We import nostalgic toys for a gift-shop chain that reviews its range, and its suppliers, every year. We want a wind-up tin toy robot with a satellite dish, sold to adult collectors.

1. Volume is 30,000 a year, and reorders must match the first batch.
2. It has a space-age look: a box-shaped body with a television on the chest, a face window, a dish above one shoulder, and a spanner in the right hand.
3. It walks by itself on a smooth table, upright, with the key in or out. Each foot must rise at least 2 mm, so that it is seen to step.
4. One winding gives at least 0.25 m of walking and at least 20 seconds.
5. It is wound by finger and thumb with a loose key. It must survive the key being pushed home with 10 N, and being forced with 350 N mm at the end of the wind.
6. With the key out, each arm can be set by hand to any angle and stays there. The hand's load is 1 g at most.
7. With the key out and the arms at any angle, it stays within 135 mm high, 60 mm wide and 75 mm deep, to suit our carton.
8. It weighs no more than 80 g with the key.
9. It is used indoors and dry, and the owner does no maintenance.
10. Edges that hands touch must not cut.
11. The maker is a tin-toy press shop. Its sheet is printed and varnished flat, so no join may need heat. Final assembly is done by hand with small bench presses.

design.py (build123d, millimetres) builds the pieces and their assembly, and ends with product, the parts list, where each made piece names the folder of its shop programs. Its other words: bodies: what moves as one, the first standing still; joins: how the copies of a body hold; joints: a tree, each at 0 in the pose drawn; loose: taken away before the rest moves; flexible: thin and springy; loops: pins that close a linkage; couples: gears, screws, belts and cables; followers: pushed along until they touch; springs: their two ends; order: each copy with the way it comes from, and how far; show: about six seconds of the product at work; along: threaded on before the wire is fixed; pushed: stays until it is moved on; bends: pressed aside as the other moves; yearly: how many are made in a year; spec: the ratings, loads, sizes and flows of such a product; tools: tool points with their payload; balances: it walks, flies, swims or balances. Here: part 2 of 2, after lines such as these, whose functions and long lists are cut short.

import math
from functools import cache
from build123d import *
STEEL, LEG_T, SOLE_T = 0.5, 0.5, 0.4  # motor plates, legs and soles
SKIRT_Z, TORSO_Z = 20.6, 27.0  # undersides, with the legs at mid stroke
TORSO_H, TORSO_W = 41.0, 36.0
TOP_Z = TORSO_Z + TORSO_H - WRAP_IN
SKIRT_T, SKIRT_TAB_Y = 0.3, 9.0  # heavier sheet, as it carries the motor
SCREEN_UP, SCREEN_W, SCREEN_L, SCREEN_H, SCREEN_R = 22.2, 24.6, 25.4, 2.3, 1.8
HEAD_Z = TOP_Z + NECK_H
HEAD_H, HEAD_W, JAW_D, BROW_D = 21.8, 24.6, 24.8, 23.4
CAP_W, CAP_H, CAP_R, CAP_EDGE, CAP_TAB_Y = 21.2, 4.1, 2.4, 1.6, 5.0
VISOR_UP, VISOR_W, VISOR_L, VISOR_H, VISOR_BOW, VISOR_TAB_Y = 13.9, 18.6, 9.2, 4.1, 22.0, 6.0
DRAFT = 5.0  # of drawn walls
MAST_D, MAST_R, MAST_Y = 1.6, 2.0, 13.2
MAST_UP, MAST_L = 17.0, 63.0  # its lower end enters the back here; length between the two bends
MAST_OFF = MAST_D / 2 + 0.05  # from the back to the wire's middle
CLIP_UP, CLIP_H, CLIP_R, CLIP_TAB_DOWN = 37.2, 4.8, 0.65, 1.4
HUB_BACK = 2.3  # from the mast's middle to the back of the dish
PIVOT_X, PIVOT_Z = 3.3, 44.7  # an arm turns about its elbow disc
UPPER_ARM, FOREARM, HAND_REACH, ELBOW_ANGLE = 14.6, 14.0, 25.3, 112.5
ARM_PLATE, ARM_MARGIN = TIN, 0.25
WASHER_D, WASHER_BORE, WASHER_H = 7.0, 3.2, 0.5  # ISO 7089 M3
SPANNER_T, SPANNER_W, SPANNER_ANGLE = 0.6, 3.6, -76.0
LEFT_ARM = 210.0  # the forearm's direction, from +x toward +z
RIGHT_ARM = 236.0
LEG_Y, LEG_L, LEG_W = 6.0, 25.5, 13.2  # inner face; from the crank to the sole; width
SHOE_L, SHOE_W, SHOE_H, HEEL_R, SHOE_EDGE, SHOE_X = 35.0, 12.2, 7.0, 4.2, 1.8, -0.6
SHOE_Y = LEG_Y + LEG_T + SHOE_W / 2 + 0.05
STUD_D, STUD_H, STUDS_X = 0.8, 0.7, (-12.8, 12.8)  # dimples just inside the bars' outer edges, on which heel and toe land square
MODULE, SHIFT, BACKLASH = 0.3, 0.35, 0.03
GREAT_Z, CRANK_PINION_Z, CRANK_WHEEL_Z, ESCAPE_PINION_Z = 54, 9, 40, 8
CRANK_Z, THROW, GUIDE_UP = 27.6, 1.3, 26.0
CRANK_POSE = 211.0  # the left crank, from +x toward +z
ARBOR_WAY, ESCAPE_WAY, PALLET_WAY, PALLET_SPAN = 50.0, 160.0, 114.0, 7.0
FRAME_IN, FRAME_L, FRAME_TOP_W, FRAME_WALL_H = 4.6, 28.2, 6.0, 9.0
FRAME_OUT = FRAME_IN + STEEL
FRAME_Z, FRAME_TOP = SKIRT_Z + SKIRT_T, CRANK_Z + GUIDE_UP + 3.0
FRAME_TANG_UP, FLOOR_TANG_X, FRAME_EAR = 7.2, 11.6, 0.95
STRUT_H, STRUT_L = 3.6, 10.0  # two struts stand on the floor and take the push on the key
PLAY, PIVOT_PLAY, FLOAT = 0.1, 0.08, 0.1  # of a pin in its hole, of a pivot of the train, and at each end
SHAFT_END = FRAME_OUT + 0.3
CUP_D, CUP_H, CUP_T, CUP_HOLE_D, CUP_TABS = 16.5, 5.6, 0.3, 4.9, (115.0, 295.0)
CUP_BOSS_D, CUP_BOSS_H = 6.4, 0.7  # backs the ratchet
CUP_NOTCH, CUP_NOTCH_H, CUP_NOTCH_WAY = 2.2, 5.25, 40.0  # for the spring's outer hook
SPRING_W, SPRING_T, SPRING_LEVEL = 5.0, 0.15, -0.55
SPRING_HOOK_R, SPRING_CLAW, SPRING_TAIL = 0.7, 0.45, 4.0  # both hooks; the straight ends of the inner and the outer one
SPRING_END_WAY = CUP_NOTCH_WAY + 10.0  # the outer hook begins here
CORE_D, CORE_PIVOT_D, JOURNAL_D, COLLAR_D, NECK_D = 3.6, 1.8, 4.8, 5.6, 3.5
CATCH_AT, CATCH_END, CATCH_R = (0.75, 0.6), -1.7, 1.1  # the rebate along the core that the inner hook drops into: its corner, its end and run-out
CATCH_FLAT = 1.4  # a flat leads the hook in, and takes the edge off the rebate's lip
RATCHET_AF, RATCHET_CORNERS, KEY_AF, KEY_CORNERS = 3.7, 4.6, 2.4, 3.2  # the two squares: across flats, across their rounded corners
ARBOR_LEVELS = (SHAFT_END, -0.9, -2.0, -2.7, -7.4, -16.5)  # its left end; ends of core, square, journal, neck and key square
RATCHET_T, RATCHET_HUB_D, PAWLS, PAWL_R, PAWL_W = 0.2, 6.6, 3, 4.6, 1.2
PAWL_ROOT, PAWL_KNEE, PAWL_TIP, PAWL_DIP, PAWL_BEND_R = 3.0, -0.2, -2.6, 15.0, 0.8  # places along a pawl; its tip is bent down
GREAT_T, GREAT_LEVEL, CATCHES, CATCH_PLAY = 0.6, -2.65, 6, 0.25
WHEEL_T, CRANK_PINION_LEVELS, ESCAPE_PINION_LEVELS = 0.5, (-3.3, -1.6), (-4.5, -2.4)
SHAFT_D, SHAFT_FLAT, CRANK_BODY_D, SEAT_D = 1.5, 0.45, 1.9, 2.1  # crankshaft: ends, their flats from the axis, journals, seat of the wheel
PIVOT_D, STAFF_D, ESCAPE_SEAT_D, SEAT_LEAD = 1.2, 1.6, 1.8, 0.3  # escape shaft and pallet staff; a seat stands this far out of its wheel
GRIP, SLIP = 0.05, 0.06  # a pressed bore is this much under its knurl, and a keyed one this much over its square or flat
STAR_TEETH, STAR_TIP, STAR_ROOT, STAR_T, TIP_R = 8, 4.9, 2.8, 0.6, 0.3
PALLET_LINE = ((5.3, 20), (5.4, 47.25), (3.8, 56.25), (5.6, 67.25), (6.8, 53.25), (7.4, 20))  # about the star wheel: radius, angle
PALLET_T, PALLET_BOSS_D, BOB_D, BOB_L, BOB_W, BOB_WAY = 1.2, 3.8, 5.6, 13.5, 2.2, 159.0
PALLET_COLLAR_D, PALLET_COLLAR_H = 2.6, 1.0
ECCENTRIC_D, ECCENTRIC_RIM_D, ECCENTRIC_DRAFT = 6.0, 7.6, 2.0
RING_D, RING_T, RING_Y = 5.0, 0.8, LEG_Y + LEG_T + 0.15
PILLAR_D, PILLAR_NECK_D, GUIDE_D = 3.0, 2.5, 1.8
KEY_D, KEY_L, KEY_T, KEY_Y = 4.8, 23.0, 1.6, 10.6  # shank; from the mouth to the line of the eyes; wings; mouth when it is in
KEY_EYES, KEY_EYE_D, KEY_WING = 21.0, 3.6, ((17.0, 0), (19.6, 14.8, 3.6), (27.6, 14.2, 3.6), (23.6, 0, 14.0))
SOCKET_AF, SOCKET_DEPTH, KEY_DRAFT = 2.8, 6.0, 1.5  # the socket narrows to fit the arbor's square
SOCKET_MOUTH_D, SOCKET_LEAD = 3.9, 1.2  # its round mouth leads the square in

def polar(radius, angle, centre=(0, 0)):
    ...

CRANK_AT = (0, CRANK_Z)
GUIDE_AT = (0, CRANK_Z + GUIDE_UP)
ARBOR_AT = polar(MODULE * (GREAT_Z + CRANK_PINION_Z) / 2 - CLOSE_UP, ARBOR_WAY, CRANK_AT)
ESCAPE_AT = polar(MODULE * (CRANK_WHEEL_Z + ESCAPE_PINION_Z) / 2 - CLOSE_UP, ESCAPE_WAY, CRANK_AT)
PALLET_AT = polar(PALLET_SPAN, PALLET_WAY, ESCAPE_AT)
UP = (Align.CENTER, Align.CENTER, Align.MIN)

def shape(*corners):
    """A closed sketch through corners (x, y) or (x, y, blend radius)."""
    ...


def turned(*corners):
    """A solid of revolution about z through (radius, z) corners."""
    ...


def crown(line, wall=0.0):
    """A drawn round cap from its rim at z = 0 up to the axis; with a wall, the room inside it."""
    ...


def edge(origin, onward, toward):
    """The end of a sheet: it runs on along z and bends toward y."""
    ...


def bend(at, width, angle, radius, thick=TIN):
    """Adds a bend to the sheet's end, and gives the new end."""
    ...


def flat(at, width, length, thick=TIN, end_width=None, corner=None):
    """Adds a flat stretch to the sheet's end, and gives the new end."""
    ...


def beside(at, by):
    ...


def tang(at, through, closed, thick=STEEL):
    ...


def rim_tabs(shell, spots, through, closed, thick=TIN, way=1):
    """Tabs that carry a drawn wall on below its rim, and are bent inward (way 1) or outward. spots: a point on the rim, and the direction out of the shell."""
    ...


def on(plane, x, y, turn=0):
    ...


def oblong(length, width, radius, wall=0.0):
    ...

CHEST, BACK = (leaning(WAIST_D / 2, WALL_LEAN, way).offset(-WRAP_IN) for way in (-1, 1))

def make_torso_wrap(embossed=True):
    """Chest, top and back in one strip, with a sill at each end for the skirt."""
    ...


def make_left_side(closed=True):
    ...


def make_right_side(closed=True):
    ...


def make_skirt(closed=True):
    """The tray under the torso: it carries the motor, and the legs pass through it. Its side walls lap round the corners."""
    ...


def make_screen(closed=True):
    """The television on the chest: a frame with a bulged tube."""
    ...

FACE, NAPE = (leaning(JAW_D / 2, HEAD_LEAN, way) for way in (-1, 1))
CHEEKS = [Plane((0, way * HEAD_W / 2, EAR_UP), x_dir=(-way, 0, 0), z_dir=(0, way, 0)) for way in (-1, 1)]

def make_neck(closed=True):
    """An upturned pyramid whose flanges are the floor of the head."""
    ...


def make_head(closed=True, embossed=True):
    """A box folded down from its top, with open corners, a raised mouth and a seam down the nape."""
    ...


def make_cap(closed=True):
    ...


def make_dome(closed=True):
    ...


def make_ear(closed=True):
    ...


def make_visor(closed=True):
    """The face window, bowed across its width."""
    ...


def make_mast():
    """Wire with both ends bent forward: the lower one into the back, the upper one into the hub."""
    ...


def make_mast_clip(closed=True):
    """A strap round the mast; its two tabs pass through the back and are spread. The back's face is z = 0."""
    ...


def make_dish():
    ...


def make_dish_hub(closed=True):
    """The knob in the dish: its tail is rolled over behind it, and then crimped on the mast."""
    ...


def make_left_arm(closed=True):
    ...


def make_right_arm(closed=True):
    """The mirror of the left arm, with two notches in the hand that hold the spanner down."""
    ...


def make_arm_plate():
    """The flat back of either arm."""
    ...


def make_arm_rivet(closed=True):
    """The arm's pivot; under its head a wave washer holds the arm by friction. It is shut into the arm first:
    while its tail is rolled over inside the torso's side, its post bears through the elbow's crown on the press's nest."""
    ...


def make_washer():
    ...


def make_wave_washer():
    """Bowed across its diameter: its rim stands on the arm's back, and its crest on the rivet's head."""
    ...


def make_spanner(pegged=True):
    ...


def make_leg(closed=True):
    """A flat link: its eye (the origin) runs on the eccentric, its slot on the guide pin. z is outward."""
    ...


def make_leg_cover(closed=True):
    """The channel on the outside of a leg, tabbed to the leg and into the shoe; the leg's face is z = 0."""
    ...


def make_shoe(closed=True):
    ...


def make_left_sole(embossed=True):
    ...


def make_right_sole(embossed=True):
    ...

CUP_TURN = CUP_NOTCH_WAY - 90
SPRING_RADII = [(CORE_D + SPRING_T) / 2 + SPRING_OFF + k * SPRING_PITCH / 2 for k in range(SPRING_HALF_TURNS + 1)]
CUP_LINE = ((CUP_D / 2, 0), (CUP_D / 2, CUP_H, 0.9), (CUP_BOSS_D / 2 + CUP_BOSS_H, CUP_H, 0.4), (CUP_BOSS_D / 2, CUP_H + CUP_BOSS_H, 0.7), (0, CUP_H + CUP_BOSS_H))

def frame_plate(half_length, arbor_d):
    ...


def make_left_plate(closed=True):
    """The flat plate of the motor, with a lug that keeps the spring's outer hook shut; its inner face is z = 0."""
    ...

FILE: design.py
def make_right_plate(closed=True):
    """The plate whose ends are folded up to space the other, and run on under it as struts; its inner face is z = 0."""
    half = FRAME_L / 2 - 2 * STEEL
    with BuildPart() as part:
        extrude(frame_plate(half, NECK_D), -STEEL)
        for way in (-1, 1):
            end = bend(edge((way * half, FRAME_WALL_H / 2, -STEEL / 2), (way, 0, 0), (0, 0, 1)), FRAME_WALL_H, 90, STEEL, STEEL)
            end = flat(end, FRAME_WALL_H, 2 * FRAME_IN - STEEL, STEEL)
            tang(beside(end, (FRAME_TANG_UP - FRAME_WALL_H / 2) * end.x_dir.Y), STEEL, closed)
            flat(beside(end, (STRUT_H - FRAME_WALL_H) / 2 * end.x_dir.Y), STRUT_H, STRUT_L, STEEL, corner=0.5)
        for x in (-FLOOR_TANG_X, FLOOR_TANG_X):
            tang(edge((x, 0, -STEEL / 2), (0, -1, 0), (0, 0, -1)), SKIRT_T, closed)
    return part.part


def make_spring_cup(closed=True):
    """The mainspring is wound into it, and hooks in its notch; its boss keeps the ratchet on the arbor's square."""
    with BuildPart() as part:
        add(crown(CUP_LINE))
        add(crown(CUP_LINE, CUP_T), mode=Mode.SUBTRACT)
        rim_tabs(part.part, [(polar(CUP_D / 2, CUP_TURN - a), CUP_TURN - a) for a in CUP_TABS], STEEL, closed, CUP_T)
        with Locations((0, 0, CUP_H + CUP_BOSS_H)):
            Hole(CUP_HOLE_D / 2, CUP_T)
        with Locations((0, -CUP_D / 2, 0)):
            Box(CUP_NOTCH, 2.4, CUP_NOTCH_H, align=UP, mode=Mode.SUBTRACT)
    return part.part


SPRING_START = (SPRING_RADII[0] - SPRING_HOOK_R - SPRING_CLAW, SPRING_HOOK_R)


def spring_path():
    """The mainspring's middle line from the arbor's catch outward, as (length,) and (angle, radius); positive angles turn left."""
    return [(SPRING_CLAW,), (-90, SPRING_HOOK_R), *[(-180, r) for r in SPRING_RADII[:-1]], (SPRING_END_WAY - 180, SPRING_RADII[-1]), (180, SPRING_HOOK_R), (SPRING_TAIL,)]


def make_mainspring():
    """Strip 5 x 0.15 x 780; free, it opens wider than the cup. The wind ends when it lies solid on the core.
    The keeper stops its outer hook from opening: to drag the strip through that bend takes about 700 N mm at the key, twice what fingers give."""
    with BuildPart() as part:
        with BuildSketch():
            with BuildLine():
                point, way = Vector(SPRING_START), Vector(1, 0)
                across = lambda p, w, s: p + Vector(-w.Y, w.X) * s * SPRING_T / 2
                Line(across(point, way, 1), across(point, way, -1))
                for step in spring_path():
                    if len(step) == 1:
                        for s in (1, -1):
                            Line(across(point, way, s), across(point + way * step[0], way, s))
                        point += way * step[0]
                        continue
                    centre = point + Vector(-way.Y, way.X) * math.copysign(step[1], step[0])
                    poses = [(centre + (point - centre).rotate(Axis.Z, step[0] * f), way.rotate(Axis.Z, step[0] * f)) for f in (0, 0.5, 1)]
                    for s in (1, -1):
                        ThreePointArc(*[across(p, w, s) for p, w in poses])
                    point, way = poses[-1]
                Line(across(point, way, 1), across(point, way, -1))
            make_face()
        extrude(amount=SPRING_W)
    return part.part


def arbor_line():
    end, core, square, journal, neck, tip = ARBOR_LEVELS
    *right, _, _, _, _, _ = line = spindle((KEY_CORNERS, tip, neck), (NECK_D, neck, -SHOULDER), (COLLAR_D, -SHOULDER, journal), (JOURNAL_D, journal, square), (RATCHET_CORNERS, square, core), (CORE_D, core, SHOULDER), (CORE_PIVOT_D, SHOULDER, end))
    return [*right, (CORE_D / 2, SHOULDER - 0.6), (CORE_D / 2 - 0.4, SHOULDER), *line[-4:]]


def arbor_trim():
    """The ratchet's square, with one corner taken off; that flat runs on along the core."""
    with BuildSketch() as sketch:
        Rectangle(RATCHET_AF, RATCHET_AF)
        with Locations(Location(polar(CATCH_FLAT, 45), 45)):
            Rectangle(CORE_D, 2 * CORE_D, align=(Align.MIN, Align.CENTER), mode=Mode.SUBTRACT)
    return sketch.sketch


def make_arbor():
    """From the left: solid pivot, core with a catch for the spring, square for the ratchet, journal of the great wheel, collar, pivot, square for the key."""
    (end, _, square, _, neck, tip), (wall, ledge) = ARBOR_LEVELS, CATCH_AT
    with BuildPart() as part:
        add(turned(*arbor_line()))
        for kept, low, high in ((arbor_trim(), square, SHOULDER), (Face.make_rect(KEY_AF, KEY_AF), tip, neck)):
            with BuildSketch(Plane.XY.offset(low)):
                Circle(COLLAR_D / 2)
                add(kept, mode=Mode.SUBTRACT)
            extrude(amount=high - low, mode=Mode.SUBTRACT)
        extrude(Plane.XZ.offset(-ledge) * shape((wall, CATCH_END, CATCH_R), (CORE_D, CATCH_END), (CORE_D, end), (wall, end)), CORE_D, dir=(0, 1, 0), mode=Mode.SUBTRACT)
    return part.part


def make_ratchet():
    """Three sprung pawls on a hub that slips onto the arbor's square; their tips drop into the great wheel's windows."""
    inner, outer = PAWL_R - PAWL_W / 2, PAWL_R + PAWL_W / 2
    dip = math.radians(PAWL_DIP)
    tip = (PAWL_KNEE - PAWL_TIP - (PAWL_BEND_R + RATCHET_T) * math.sin(dip)) / math.cos(dip)
    with BuildPart() as part:
        with BuildSketch():
            Circle(RATCHET_HUB_D / 2)
            with PolarLocations(0, PAWLS):
                add(shape((0, 0), (inner, PAWL_ROOT + 0.4, 0.3), (inner, PAWL_KNEE), (outer, PAWL_KNEE), (outer, PAWL_ROOT + 2.0, 1.2), (0, RATCHET_HUB_D / 2 - 0.8)))
            RectangleRounded(RATCHET_AF + SLIP, RATCHET_AF + SLIP, 0.4, mode=Mode.SUBTRACT)
        extrude(amount=RATCHET_T)
        for k in range(PAWLS):
            knee = Plane(Rot(Z=k * 360 / PAWLS) * edge((PAWL_R, PAWL_KNEE, RATCHET_T / 2), (0, -1, 0), (0, 0, -1)).location)
            flat(bend(knee, PAWL_W, PAWL_DIP, PAWL_BEND_R, RATCHET_T), PAWL_W, tip, RATCHET_T, corner=0.25)
    return part.part


def gear(teeth, shift):
    """Involute teeth of 20 degrees, the first on +x."""
    pitch = MODULE * teeth / 2
    base, tip, root = pitch * math.cos(math.radians(20)), pitch + MODULE * (1 + shift), pitch - MODULE * (1.25 - shift)
    involute = lambda r: math.tan(a := math.acos(min(base / r, 1))) - a
    thick = MODULE * (math.pi / 2 + 2 * shift * math.tan(math.radians(20))) - BACKLASH
    half = lambda r: math.degrees(thick / 2 / pitch + involute(pitch) - involute(r))
    start, step = max(base, root), 360 / teeth
    with BuildLine() as tooth:
        for hand in (-1, 1):
            ThreePointArc(*[polar(r, hand * half(r)) for r in (start, (start + tip) / 2, tip)])
            if start > root:
                Line(polar(root, hand * half(start)), polar(start, hand * half(start)))
        Line(polar(tip, -half(tip)), polar(tip, half(tip)))
        Line(polar(root, half(start)), polar(root, step - half(start)))
    with BuildSketch() as sketch:
        make_face([part.rotate(Axis.Z, k * step) for k in range(teeth) for part in tooth.edges()])
    return sketch.sketch


def tip_d(teeth, shift):
    return MODULE * (teeth + 2 + 2 * shift)


def make_great_wheel():
    """A pawl drives on the near end of a window; the far end is wider, so that the pawl's tip sweeps clear while it is lifted out."""
    inner, outer = PAWL_R - PAWL_W / 2 - CATCH_PLAY, PAWL_R + PAWL_W / 2 + CATCH_PLAY
    with BuildPart() as part:
        with BuildSketch():
            add(gear(GREAT_Z, -SHIFT).rotate(Axis.Z, mesh(CRANK_POSE, CRANK_PINION_Z, ARBOR_WAY, GREAT_Z)))
            Circle((JOURNAL_D + PIVOT_PLAY) / 2, mode=Mode.SUBTRACT)
            with PolarLocations(0, CATCHES):
                add(shape((inner, PAWL_TIP, 0.2), (outer, PAWL_TIP, 0.2), (math.hypot(outer, PAWL_TIP), PAWL_KNEE, 0.2), (inner, PAWL_KNEE, 0.2)), mode=Mode.SUBTRACT)
        extrude(amount=GREAT_T)
    return part.part


def spindle(*steps):
    """Corners of a stepped shaft from (diameter, from, to), with a lead-in at each end."""
    line = [(d / 2, z) for d, low, high in steps for z in (low, high)]
    (r0, z0), *middle, (r1, z1) = line
    return [(0, z0), (r0 - 0.2, z0), (r0, z0 + 0.3), *middle, (r1, z1 - 0.3), (r1 - 0.2, z1), (0, z1)]


SHOULDER = FRAME_IN - FLOAT
CRANK_STEP = FRAME_OUT + FLOAT  # the eccentrics are held against it, and keep the crankshaft in place
CRANK_END = RING_Y + RING_T + 0.3


def crankshaft_line(collar):
    low, high = CRANK_PINION_LEVELS
    return spindle((SHAFT_D, -CRANK_END, -CRANK_STEP), (CRANK_BODY_D, -CRANK_STEP, -SHOULDER), (SEAT_D, -SHOULDER, low), (collar, low, high), (CRANK_BODY_D, high, CRANK_STEP), (SHAFT_D, CRANK_STEP, CRANK_END))


def flatted(fit=0.0):
    """The D of the crankshaft's ends, or a bore that is larger by fit; the flat faces +y."""
    with BuildSketch() as sketch:
        Circle((SHAFT_D + fit) / 2)
        with Locations((0, SHAFT_FLAT + fit / 2)):
            Rectangle(2 * SHAFT_D, SHAFT_D, align=(Align.CENTER, Align.MIN), mode=Mode.SUBTRACT)
    return sketch.sketch


def make_crankshaft():
    """Its pinion is cut on it, and it is knurled under the wheel. Both ends have a flat on the same side:
    the two eccentrics face away from each other, and so can only go on half a turn apart."""
    low, high = CRANK_PINION_LEVELS
    with BuildPart() as part:
        add(turned(*crankshaft_line(SEAT_D + 0.03)))
        extrude(Plane.XY.offset(low) * gear(CRANK_PINION_Z, SHIFT), high - low)
        with Locations([(0, SHAFT_FLAT, way * (CRANK_STEP + CRANK_END) / 2) for way in (-1, 1)]):
            Box(2 * SHAFT_D, SHAFT_D, CRANK_END - CRANK_STEP, align=(Align.CENTER, Align.MIN, Align.CENTER), mode=Mode.SUBTRACT)
    return part.part


def make_crank_wheel():
    with BuildPart() as part:
        with BuildSketch():
            add(gear(CRANK_WHEEL_Z, -SHIFT))
            Circle((SEAT_D - GRIP) / 2, mode=Mode.SUBTRACT)
        extrude(amount=WHEEL_T)
    return part.part


def escape_shaft_line(collar):
    low, high = ESCAPE_PINION_LEVELS
    seat = high + STAR_T + SEAT_LEAD
    return spindle((PIVOT_D, -SHAFT_END, low), (collar, low, high), (ESCAPE_SEAT_D, high, seat), (STAFF_D, seat, SHOULDER), (PIVOT_D, SHOULDER, SHAFT_END))


def make_escape_shaft():
    """Its pinion is cut on it; it is knurled under the star wheel."""
    low, high = ESCAPE_PINION_LEVELS
    with BuildPart() as part:
        add(turned(*escape_shaft_line(ESCAPE_SEAT_D + 0.03)))
        extrude(Plane.XY.offset(low) * gear(ESCAPE_PINION_Z, SHIFT), high - low)
    return part.part


def make_star_wheel():
    with BuildPart() as part:
        with BuildSketch():
            add(shape(*[(*polar(STAR_ROOT if k % 2 else STAR_TIP, k * 180 / STAR_TEETH), TIP_R) for k in range(2 * STAR_TEETH)]))
            Circle((ESCAPE_SEAT_D - GRIP) / 2, mode=Mode.SUBTRACT)
        extrude(amount=STAR_T)
    return part.part


def make_pallet():
    """An anchor with a bob, 56 g mm2 in all, poised with its centre of mass plumb over the staff. The star wheel lies along +x and throws it to and fro, which holds the speed down."""
    half = [(r, 180 - a) for r, a in PALLET_LINE] + [(r, 180 + a) for r, a in PALLET_LINE[::-1]]
    with BuildPart() as part:
        with BuildSketch():
            add(shape(*[(*polar(r, a, (PALLET_SPAN, 0)), TIP_R) for r, a in half]))
            Circle(PALLET_BOSS_D / 2)
            with Locations(Location(polar(BOB_L / 2, BOB_WAY), BOB_WAY)):
                Rectangle(BOB_L, BOB_W)
            with Locations(polar(BOB_L, BOB_WAY)):
                Circle(BOB_D / 2)
            Circle((ESCAPE_SEAT_D - GRIP) / 2, mode=Mode.SUBTRACT)
        extrude(amount=PALLET_T)
    return part.part


PALLET_LEVEL = ESCAPE_PINION_LEVELS[1] + (STAR_T - PALLET_T) / 2


def pallet_staff_line():
    collar, seat = PALLET_LEVEL - PALLET_COLLAR_H, PALLET_LEVEL + PALLET_T + SEAT_LEAD
    return spindle((PIVOT_D, -SHAFT_END, -SHOULDER), (STAFF_D, -SHOULDER, collar), (PALLET_COLLAR_D, collar, PALLET_LEVEL), (ESCAPE_SEAT_D, PALLET_LEVEL, seat), (STAFF_D, seat, SHOULDER), (PIVOT_D, SHOULDER, SHAFT_END))


def make_pallet_staff():
    with BuildPart() as part:
        add(turned(*pallet_staff_line()))
    return part.part


def guide_pin_line():
    neck = LEG_Y - 0.05
    half = [(PILLAR_NECK_D, FRAME_IN, neck), (GUIDE_D, neck, RING_Y), (SHAFT_D, RING_Y, CRANK_END)]
    return spindle(*[(d, -far, -near) for d, near, far in half[::-1]], (PILLAR_D, -FRAME_IN, FRAME_IN), *half)


def make_guide_pin():
    """Spaces the tops of the plates; the legs' slots slide on its ends, each between a shoulder and a ring."""
    with BuildPart() as part:
        add(turned(*guide_pin_line()))
    return part.part


ECCENTRIC_H, ECCENTRIC_RIM_H = RING_Y - CRANK_STEP, LEG_Y - 0.05 - CRANK_STEP


def eccentric_bore():
    """A D that slips on the crankshaft, with a lead-in at the flange's back."""
    with BuildPart() as part:
        extrude(flatted(SLIP), ECCENTRIC_H)
        loft([flatted(SLIP + 0.4), Pos(0, 0, 0.2) * flatted(SLIP)])
    return part.part


def make_eccentric():
    """The crank of one leg, with a flange that keeps the leg off the frame. The shaft's bore is the origin."""
    with BuildPart() as part:
        with Locations((THROW, 0)):
            Cone(ECCENTRIC_RIM_D / 2 - ECCENTRIC_RIM_H * math.tan(math.radians(ECCENTRIC_DRAFT)), ECCENTRIC_RIM_D / 2, ECCENTRIC_RIM_H, align=UP)
            Cylinder(ECCENTRIC_D / 2, ECCENTRIC_H, align=UP)
        chamfer(part.edges().sort_by(Axis.Z)[-1], 0.1)
        add(eccentric_bore(), mode=Mode.SUBTRACT)
    return part.part


def make_retainer():
    """Pressed on the crankshaft's D, it holds the eccentric on and covers the leg's eye all round. The shaft's bore is the origin."""
    with BuildPart() as part:
        with BuildSketch():
            with Locations((THROW, 0)):
                Circle(ECCENTRIC_RIM_D / 2)
            add(flatted(-GRIP), mode=Mode.SUBTRACT)
        extrude(amount=RING_T)
    return part.part


def make_ring():
    with BuildPart() as part:
        Cylinder(RING_D / 2, RING_T, align=UP)
        Cylinder((SHAFT_D - GRIP) / 2, RING_T, align=UP, mode=Mode.SUBTRACT)
    return part.part


def key_socket():
    with BuildPart() as part:
        extrude(Plane.YZ * oblong(SOCKET_AF, SOCKET_AF, 0.4), SOCKET_DEPTH, taper=KEY_DRAFT)
        with Locations(Plane.YZ):
            Cone(SOCKET_MOUTH_D / 2, KEY_AF / 2, SOCKET_LEAD, align=UP)
    return part.part


def make_key():
    """The shank lies along x from its mouth, the wings flat in z = 0."""
    root = KEY_WING[0][0]
    with BuildPart() as part:
        with BuildSketch():
            add(shape(*KEY_WING, *[(x, -y, r) for x, y, r in KEY_WING[-2:0:-1]]))
            with Locations((KEY_L, KEY_EYES / 2), (KEY_L, -KEY_EYES / 2)):
                Circle(KEY_EYE_D / 2, mode=Mode.SUBTRACT)
        extrude(amount=KEY_T / 2, both=True, taper=DRAFT)
        add(Rot(Y=90) * turned((0, 0), (KEY_D / 2, 0, 0.3), (KEY_D / 2, root + 1, 3.0), (0.4, root + 4), (0, root + 4)))
        add(key_socket(), mode=Mode.SUBTRACT)
    return part.part


def mesh(angle, teeth, way, other):
    """The angle of a gear of other teeth that lies in direction way from a gear at angle, and meshes with it."""
    return way + 180 - (0.5 - (way - angle) * teeth / 360) * 360 / other


def leg_frame(crank):
    """The place of a leg whose eccentric points that way: the origin in its eye, z through the guide pin."""
    x, z = polar(THROW, crank, CRANK_AT)
    return Pos(x, 0, z) * Rot(Y=math.degrees(math.atan2(GUIDE_AT[0] - x, GUIDE_AT[1] - z)))


LEFT_LEG, RIGHT_LEG = leg_frame(CRANK_POSE), leg_frame(CRANK_POSE + 180)
STAND = Pos(0, 0, LEG_L + SOLE_T + STUD_H) * LEFT_LEG.inverse()
LEFTWARD = Location(Plane.XZ)
RIGHTWARD = Rot(Z=180) * LEFTWARD


def shaft(point, level=0.0, angle=0.0):
    """The place of a piece on a crosswise axis through (x, z)."""
    return STAND * LEFTWARD * Pos(*point, level) * Rot(Z=angle)


def spot(point, y=0.0):
    return [round(v, 4) for v in (STAND * Pos(point[0], y, point[1])).position]


def pointing(*direction, frame=Location()):
    return [round(v, 5) for v in (STAND * frame * Pos(*direction)).position - (STAND * frame).position]


if __name__ == "__main__":
    torso, head = STAND * Pos(0, 0, TORSO_Z), STAND * Pos(0, 0, HEAD_Z)
    mast = torso * on(BACK, MAST_Y, MAST_UP).location * Pos(0, 0, MAST_OFF) * Location(Plane((0, 0, 0), x_dir=(0, 0, 1), z_dir=(0, 1, 0)))
    dish = mast * Pos(-HUB_BACK, 0, MAST_L) * Rot(Y=90)
    pivot, wall = (PIVOT_X, PIVOT_Z), TORSO_W / 2
    rim = wall + WASHER_H + ARM_PLATE
    flip = Rot(X=180)
    escape_angle = mesh(CRANK_POSE, CRANK_WHEEL_Z, ESCAPE_WAY, ESCAPE_PINION_Z)
    left, right = STAND * LEFT_LEG, STAND * RIGHT_LEG
    ear, rivet, washer, wave, plate = make_ear(), make_arm_rivet(), make_washer(), make_wave_washer(), make_arm_plate()
    leg, cover, shoe, eccentric, retainer, ring = make_leg(), make_leg_cover(), make_shoe(), make_eccentric(), make_retainer(), make_ring()
    cranks = (shaft(CRANK_AT, 0, CRANK_POSE), shaft(CRANK_AT, 0, CRANK_POSE + 180) * flip)

    assembly = Compound(children=[
        torso * make_torso_wrap(),  # Torso wrap-1
        torso * LEFTWARD * Pos(0, 0, wall) * make_left_side(),  # Left side-1
        torso * RIGHTWARD * Pos(0, 0, wall) * make_right_side(),  # Right side-1
        STAND * Pos(0, 0, SKIRT_Z) * make_skirt(),  # Skirt-1
        torso * on(CHEST, 0, SCREEN_UP).location * make_screen(),  # Screen-1
        STAND * Pos(0, 0, TOP_Z) * make_neck(),  # Neck-1
        head * make_head(),  # Head-1
        head * Pos(0, 0, HEAD_H) * make_cap(),  # Cap-1
        head * Pos(0, 0, HEAD_H + CAP_H) * make_dome(),  # Dome-1
        *[head * cheek.location * ear for cheek in CHEEKS],  # Ear
        head * on(FACE, 0, VISOR_UP).location * make_visor(),  # Visor-1
        mast * make_mast(),  # Mast-1
        torso * on(BACK, MAST_Y, CLIP_UP).location * make_mast_clip(),  # Mast clip-1
        dish * make_dish(),  # Dish-1
        dish * make_dish_hub(),  # Dish hub-1
        shaft(pivot, rim, LEFT_ARM) * make_left_arm(),  # Left arm-1
        shaft(pivot, -rim, RIGHT_ARM) * flip * make_right_arm(),  # Right arm-1
        shaft(pivot, rim - ARM_PLATE, LEFT_ARM) * plate,  # Arm plate-1
        shaft(pivot, -rim, RIGHT_ARM) * plate,  # Arm plate-2
        shaft(pivot, -rim - SPANNER_T, RIGHT_ARM) * Pos(HAND_REACH, 0) * Rot(Z=SPANNER_ANGLE) * make_spanner(),  # Spanner-1
        *[place * rivet for place in (shaft(pivot, wall), shaft(pivot, -wall) * flip)],  # Arm rivet
        *[place * washer for place in (shaft(pivot, wall), shaft(pivot, -wall) * flip)],  # Spacer washer
        *[place * wave for place in (shaft(pivot, rim), shaft(pivot, -rim) * flip)],  # Wave washer
        *[place * Pos(0, 0, LEG_Y) * leg for place in (left * LEFTWARD, right * RIGHTWARD)],  # Leg
        *[place * Pos(0, SHOE_H - LEG_L, LEG_Y + LEG_T) * cover for place in (left * LEFTWARD, right * RIGHTWARD)],  # Leg cover
        *[place * shoe for place in (left * Pos(0, -SHOE_Y, -LEG_L), right * Pos(0, SHOE_Y, -LEG_L))],  # Shoe
        left * Pos(0, -SHOE_Y, -LEG_L) * make_left_sole(),  # Left sole-1
        right * Pos(0, SHOE_Y, -LEG_L) * make_right_sole(),  # Right sole-1
        shaft((0, FRAME_Z), FRAME_IN) * make_left_plate(),  # Left plate-1
        shaft((0, FRAME_Z), -FRAME_IN) * make_right_plate(),  # Right plate-1
        shaft(ARBOR_AT, FRAME_IN, CUP_TURN) * flip * make_spring_cup(),  # Spring cup-1
        shaft(ARBOR_AT, SPRING_LEVEL) * make_mainspring(),  # Mainspring-1
        shaft(ARBOR_AT) * make_arbor(),  # Arbor-1
        shaft(ARBOR_AT, ARBOR_LEVELS[2]) * make_ratchet(),  # Ratchet-1
        shaft(ARBOR_AT, GREAT_LEVEL) * make_great_wheel(),  # Great wheel-1
        shaft(CRANK_AT, 0, CRANK_POSE) * make_crankshaft(),  # Crankshaft-1
        shaft(CRANK_AT, CRANK_PINION_LEVELS[0] - WHEEL_T, CRANK_POSE) * make_crank_wheel(),  # Crank wheel-1
        shaft(ESCAPE_AT, 0, escape_angle) * make_escape_shaft(),  # Escape shaft-1
        shaft(ESCAPE_AT, ESCAPE_PINION_LEVELS[1], PALLET_WAY) * make_star_wheel(),  # Star wheel-1
        shaft(PALLET_AT, PALLET_LEVEL, PALLET_WAY + 180) * make_pallet(),  # Pallet-1
        shaft(PALLET_AT) * make_pallet_staff(),  # Pallet staff-1
        shaft(GUIDE_AT) * make_guide_pin(),  # Guide pin-1
        *[place * Pos(0, 0, CRANK_STEP) * eccentric for place in cranks],  # Eccentric
        *[place * Pos(0, 0, RING_Y) * retainer for place in cranks],  # Retainer
        *[shaft(GUIDE_AT, level) * ring for level in (RING_Y, -RING_Y - RING_T)],  # Ring
        shaft(ARBOR_AT, -KEY_Y) * Rot(Y=90) * make_key(),  # Key-1
    ])


def made(material, finish, *names, **more):
    return {name: {"folder": name.lower().replace(" ", "_"), "material": material, "finish": finish, **more} for name in names}


def hinge(name, on_body, point, y=0.0, **more):
    return {"name": name, "type": "hinge", "on": on_body, "moves": name, "at": spot(point, y), "axis": LEFT, **more}


def put(copies, direction=None, travel=15, **more):
    return {"put": [copies] if isinstance(copies, str) else copies, **({"from": direction, "travel": travel} if direction else {}), **more}


def leg_steps(number, hand, out):
    """A leg goes onto the bare motor, where a straight punch reaches its retainer and its ring."""
    return [
        put(f"Eccentric-{number}", out),
        {"group": f"{hand} leg", "steps": [put(f"Leg-{number}"), put(f"Leg cover-{number}", out)]},
        put(f"@{hand} leg", out),
        put([f"Retainer-{number}", f"Ring-{number}"], out, 30),
    ]


def foot_steps(number, hand, frame):
    """The cover's tabs are bent inside the open shoe; then the sole closes it."""
    return [put(copy, pointing(0, 0, -1, frame=frame)) for copy in (f"Shoe-{number}", f"{hand.title()} sole-1")]


def side_steps(number, hand, out, *more):
    """The arm is closed on the bench round its rivet, and only then riveted to the side."""
    return {"group": f"{hand} side", "steps": [
        put(f"{hand.title()} side-1"),
        put(f"Spacer washer-{number}", out),
        {"group": f"{hand} arm", "steps": [
            put(f"Arm plate-{number}"),
            *[put(copy, out) for copy in (f"Wave washer-{number}", f"Arm rivet-{number}", *more, f"{hand.title()} arm-1")],
        ]},
        put(f"@{hand} arm", out),
    ]}


GREY, BLUE, SHEET, WIRE = "#b3b5ba paint", "#3f83b8 paint", "steel DC01", "cold-heading steel C10C"
LEFT, RIGHT, ABOVE = [0, -1, 0], [0, 1, 0], pointing(0, 0, 1)
OFF_CHEST, OFF_BACK = pointing(*CHEST.z_dir), pointing(*BACK.z_dir)
HARD = "structural steel S355"
HAND_Y = TORSO_W / 2 + WASHER_H + ARM_PLATE

product = {
    "name": "Wind-up tin robot with satellite dish",
    "yearly": 30000,
    "pieces": {
        **made(SHEET, GREY, "Torso wrap"),
        **made(SHEET, GREY, "Left side", "Right side", "Neck", "Head", "Cap", "Ear", "Visor", "Mast clip", "Left arm", "Right arm", set=True),
        **made(HARD, GREY, "Skirt", set=True),
        **made(SHEET, "#33367f paint", "Screen", set=True),
        **made(SHEET, "#d8302a paint", "Dome", set=True),
        **made(SHEET, BLUE, "Leg cover", "Shoe", set=True),
        **made(HARD, BLUE, "Leg", set=True),
        **made(HARD, BLUE, "Left sole", "Right sole"),
        **made(HARD, "tin", "Dish"),
        **made(SHEET, "tin", "Arm plate"),
        **made(SHEET, "blackened steel", "Spanner"),
        **made(HARD, "zinc steel", "Left plate", "Right plate", set=True),
        **made(SHEET, "zinc steel", "Spring cup", set=True),
        **made(SHEET, "zinc steel", "Star wheel", "Pallet"),
        **made("mild steel S235", "zinc steel", "Mast"),
        **made(WIRE, "blackened steel", "Dish hub", set=True),
        **made(WIRE, "blackened steel", "Arbor", "Crankshaft", "Escape shaft", "Pallet staff", "Guide pin"),
        **made("brass C260", "brass", "Arm rivet", set=True),
        **made("brass C260", "brass", "Great wheel", "Crank wheel", "Retainer", "Ring"),
        **made("spring steel", "blackened steel", "Mainspring", "Ratchet", flexible=True),
        **made("acetal (POM)", "white plastic", "Eccentric"),
        **made("zinc", "nickel", "Key"),
        "Spacer washer": {"bought": "ISO7089 M3"},
        "Wave washer": {"bought": "curved spring washer 3.2 x 6 x 0.15, free height 0.75", "material": "spring steel", "finish": "blackened steel", "flexible": True},
    },

    "bodies": {
        "torso": [],
        "great wheel": ["Great wheel-1"],
        "arbor": ["Arbor-1", "Ratchet-1"],
        "key": ["Key-1"],
        "crank": ["Crankshaft-1", "Crank wheel-1", "Eccentric-1", "Eccentric-2", "Retainer-1", "Retainer-2"],
        "escape": ["Escape shaft-1", "Star wheel-1"],
        "pallet": ["Pallet staff-1", "Pallet-1"],
        "left leg": ["Leg-1", "Leg cover-1", "Shoe-1", "Left sole-1"],
        "right leg": ["Leg-2", "Leg cover-2", "Shoe-2", "Right sole-1"],
        "left arm": ["Arm plate-1", "Left arm-1"],
        "right arm": ["Arm plate-2", "Right arm-1", "Spanner-1"],
    },
    "joins": [  # but for the hub on the mast, each crimp is a set of tabs or tangs bent over
        *[[f"{piece}-1", "Torso wrap-1", "crimp"] for piece in ("Left side", "Right side", "Skirt", "Screen", "Neck", "Mast clip")],
        *[[copy, "Head-1", "crimp"] for copy in ("Neck-1", "Cap-1", "Ear-1", "Ear-2", "Visor-1")],
        ["Dome-1", "Cap-1", "crimp"],
        ["Dish hub-1", "Dish-1", "stake"],
        ["Dish hub-1", "Mast-1", "crimp"],
        ["Arm rivet-1", "Left side-1", "stake"],
        ["Arm rivet-2", "Right side-1", "stake"],
        ["Left arm-1", "Arm plate-1", "crimp"],
        ["Right arm-1", "Arm plate-2", "crimp"],
        *[[f"{piece}-{k}", sole_copy, "crimp"] for k, sole_copy in ((1, "Left sole-1"), (2, "Right sole-1")) for piece in ("Leg", "Shoe")],
        *[[f"Leg cover-{k}", f"{piece}-{k}", "crimp"] for k in (1, 2) for piece in ("Leg", "Shoe")],
        *[[copy, "Left plate-1", "crimp"] for copy in ("Right plate-1", "Spring cup-1")],
        *[[copy, "Skirt-1", "crimp"] for copy in ("Left plate-1", "Right plate-1")],
        *[[copy, "Crankshaft-1", "press"] for copy in ("Crank wheel-1", "Retainer-1", "Retainer-2")],
        *[[copy, "Guide pin-1", "press"] for copy in ("Ring-1", "Ring-2")],
        ["Star wheel-1", "Escape shaft-1", "press"],
        ["Pallet-1", "Pallet staff-1", "press"],
    ],
    "joints": [
        hinge("great wheel", "torso", ARBOR_AT, -GREAT_LEVEL),  # it runs on the arbor, and that in the plates
        hinge("arbor", "great wheel", ARBOR_AT, -GREAT_LEVEL, holds_by=["Ratchet-1", "Great wheel-1"]),  # it clicks one way only, and the spring ends it after 7 turns
        {"name": "key", "type": "slide", "on": "arbor", "moves": "key", "at": spot(ARBOR_AT, KEY_Y), "axis": RIGHT, "range": [0, 20], "loose": True},
        hinge("crank", "torso", CRANK_AT),
        hinge("escape", "torso", ESCAPE_AT),
        hinge("pallet", "torso", PALLET_AT, range=[-10, 10]),
        hinge("left leg", "crank", polar(THROW, CRANK_POSE, CRANK_AT), -LEG_Y),
        hinge("right leg", "crank", polar(THROW, CRANK_POSE + 180, CRANK_AT), LEG_Y),
        hinge("left arm", "torso", (PIVOT_X, PIVOT_Z), -TORSO_W / 2, holds_by=["Wave washer-1", "Arm plate-1"]),
        hinge("right arm", "torso", (PIVOT_X, PIVOT_Z), TORSO_W / 2, holds_by=["Wave washer-2", "Arm plate-2"]),
    ],
    "loops": [{"between": [f"{hand} leg", "torso"], "type": "slot", "at": spot(GUIDE_AT, y), "axis": LEFT, "along": pointing(0, 0, 1, frame=frame)} for hand, y, frame in (("left", -LEG_Y - LEG_T / 2, LEFT_LEG), ("right", LEG_Y + LEG_T / 2, RIGHT_LEG))],
    "couples": [
        {"follows": "crank", "drive": "escape", "ratio": -ESCAPE_PINION_Z / CRANK_WHEEL_Z, "between": ["Crank wheel-1", "Escape shaft-1"]},
        {"follows": "great wheel", "drive": "crank", "ratio": -CRANK_PINION_Z / GREAT_Z, "between": ["Great wheel-1", "Crankshaft-1"]},
    ],
    "followers": [{"joint": "pallet", "between": ["Pallet-1", "Star wheel-1"], "pushed": True}],  # at speed it is thrown on past each push
    "bends": [["Ratchet-1", "Great wheel-1"]],
    "springs": [{"copy": "Mainspring-1", "from": ["torso", spot(polar(CUP_D / 2, CUP_NOTCH_WAY, ARBOR_AT), -SPRING_LEVEL - SPRING_W / 2)], "to": ["arbor", spot((ARBOR_AT[0] + SPRING_START[0], ARBOR_AT[1] + SPRING_START[1]), -SPRING_LEVEL - SPRING_W / 2)]}],
    "tools": [{"on": copy, "at": spot(polar(HAND_REACH, angle, (PIVOT_X, PIVOT_Z)), y), "payload_kg": 0.001} for copy, angle, y in (("Left arm-1", LEFT_ARM, -HAND_Y), ("Right arm-1", RIGHT_ARM, HAND_Y))],  # a hand carries the spanner at most
    "balances": True,
    "order": [
        put("Left plate-1"),
        {"group": "barrel", "steps": [
            put("Spring cup-1"),
            put("Mainspring-1", in_place="wound"),  # a winder coils it down and pushes it into the cup, which then keeps it
            {"group": "arbor", "steps": [put("Arbor-1"), put("Great wheel-1", LEFT), put("Ratchet-1", LEFT)]},
            put("@arbor", RIGHT),  # the inner hook is in view in the open cup, and drops into the catch as the arbor turns
        ]},
        put("@barrel", RIGHT),
        {"group": "escape", "steps": [put("Escape shaft-1"), put("Star wheel-1", LEFT)]},
        put("@escape", RIGHT),
        {"group": "pallet", "steps": [put("Pallet staff-1"), put("Pallet-1", LEFT)]},
        put("@pallet", RIGHT),
        {"group": "crank", "steps": [put("Crankshaft-1"), put("Crank wheel-1", RIGHT)]},
        put("@crank", RIGHT),
        put("Guide pin-1", RIGHT),
        put("Right plate-1", RIGHT, 25),
        *leg_steps(1, "left", LEFT),
        *leg_steps(2, "right", RIGHT),
        put("Skirt-1", [-v for v in ABOVE], 35),  # up over both legs, onto the plates' tangs
        *foot_steps(1, "left", LEFT_LEG),
        *foot_steps(2, "right", RIGHT_LEG),
        {"group": "body", "steps": [
            put("Torso wrap-1"),
            put("Screen-1", OFF_CHEST),
            put("Neck-1", ABOVE),
            {"group": "head", "steps": [
                put("Head-1"),
                put("Ear-1", LEFT),
                put("Ear-2", RIGHT),
                put("Visor-1", pointing(*FACE.z_dir)),
                {"group": "cap", "steps": [put("Cap-1"), put("Dome-1", ABOVE)]},
                put("@cap", ABOVE),
            ]},
            put("@head", ABOVE),
            {"group": "aerial", "steps": [
                put("Mast-1"),
                {"group": "dish", "steps": [put("Dish-1"), put("Dish hub-1", [-v for v in OFF_BACK])]},
                put("@dish", [-v for v in OFF_BACK]),
            ]},
            put("@aerial", OFF_BACK),
            put("Mast clip-1", OFF_BACK),
        ]},
        put("@body", ABOVE, 40),
        side_steps(1, "left", LEFT),
        put("@left side", LEFT),
        side_steps(2, "right", RIGHT, "Spanner-1"),
        put("@right side", RIGHT),
        put("Key-1", RIGHT),
    ],
    "show": [
        {"move": {"left arm": -40, "right arm": -50}, "seconds": 1.0},
        {"move": {"arbor": 720}, "seconds": 1.5},
        {"move": {"escape": -7200}, "seconds": 3.5, "steady": True},
    ],
    "spec": {
        "size": [None, None, 120],
        "grams": 59,  # the pieces as drawn come to about 67
        "loads": [{"joint": "arbor", "newton_metres": 0.022}, {"on": "Key-1", "newtons": 10, "way": LEFT}],  # the spring fully wound; the key pushed home
    },
}
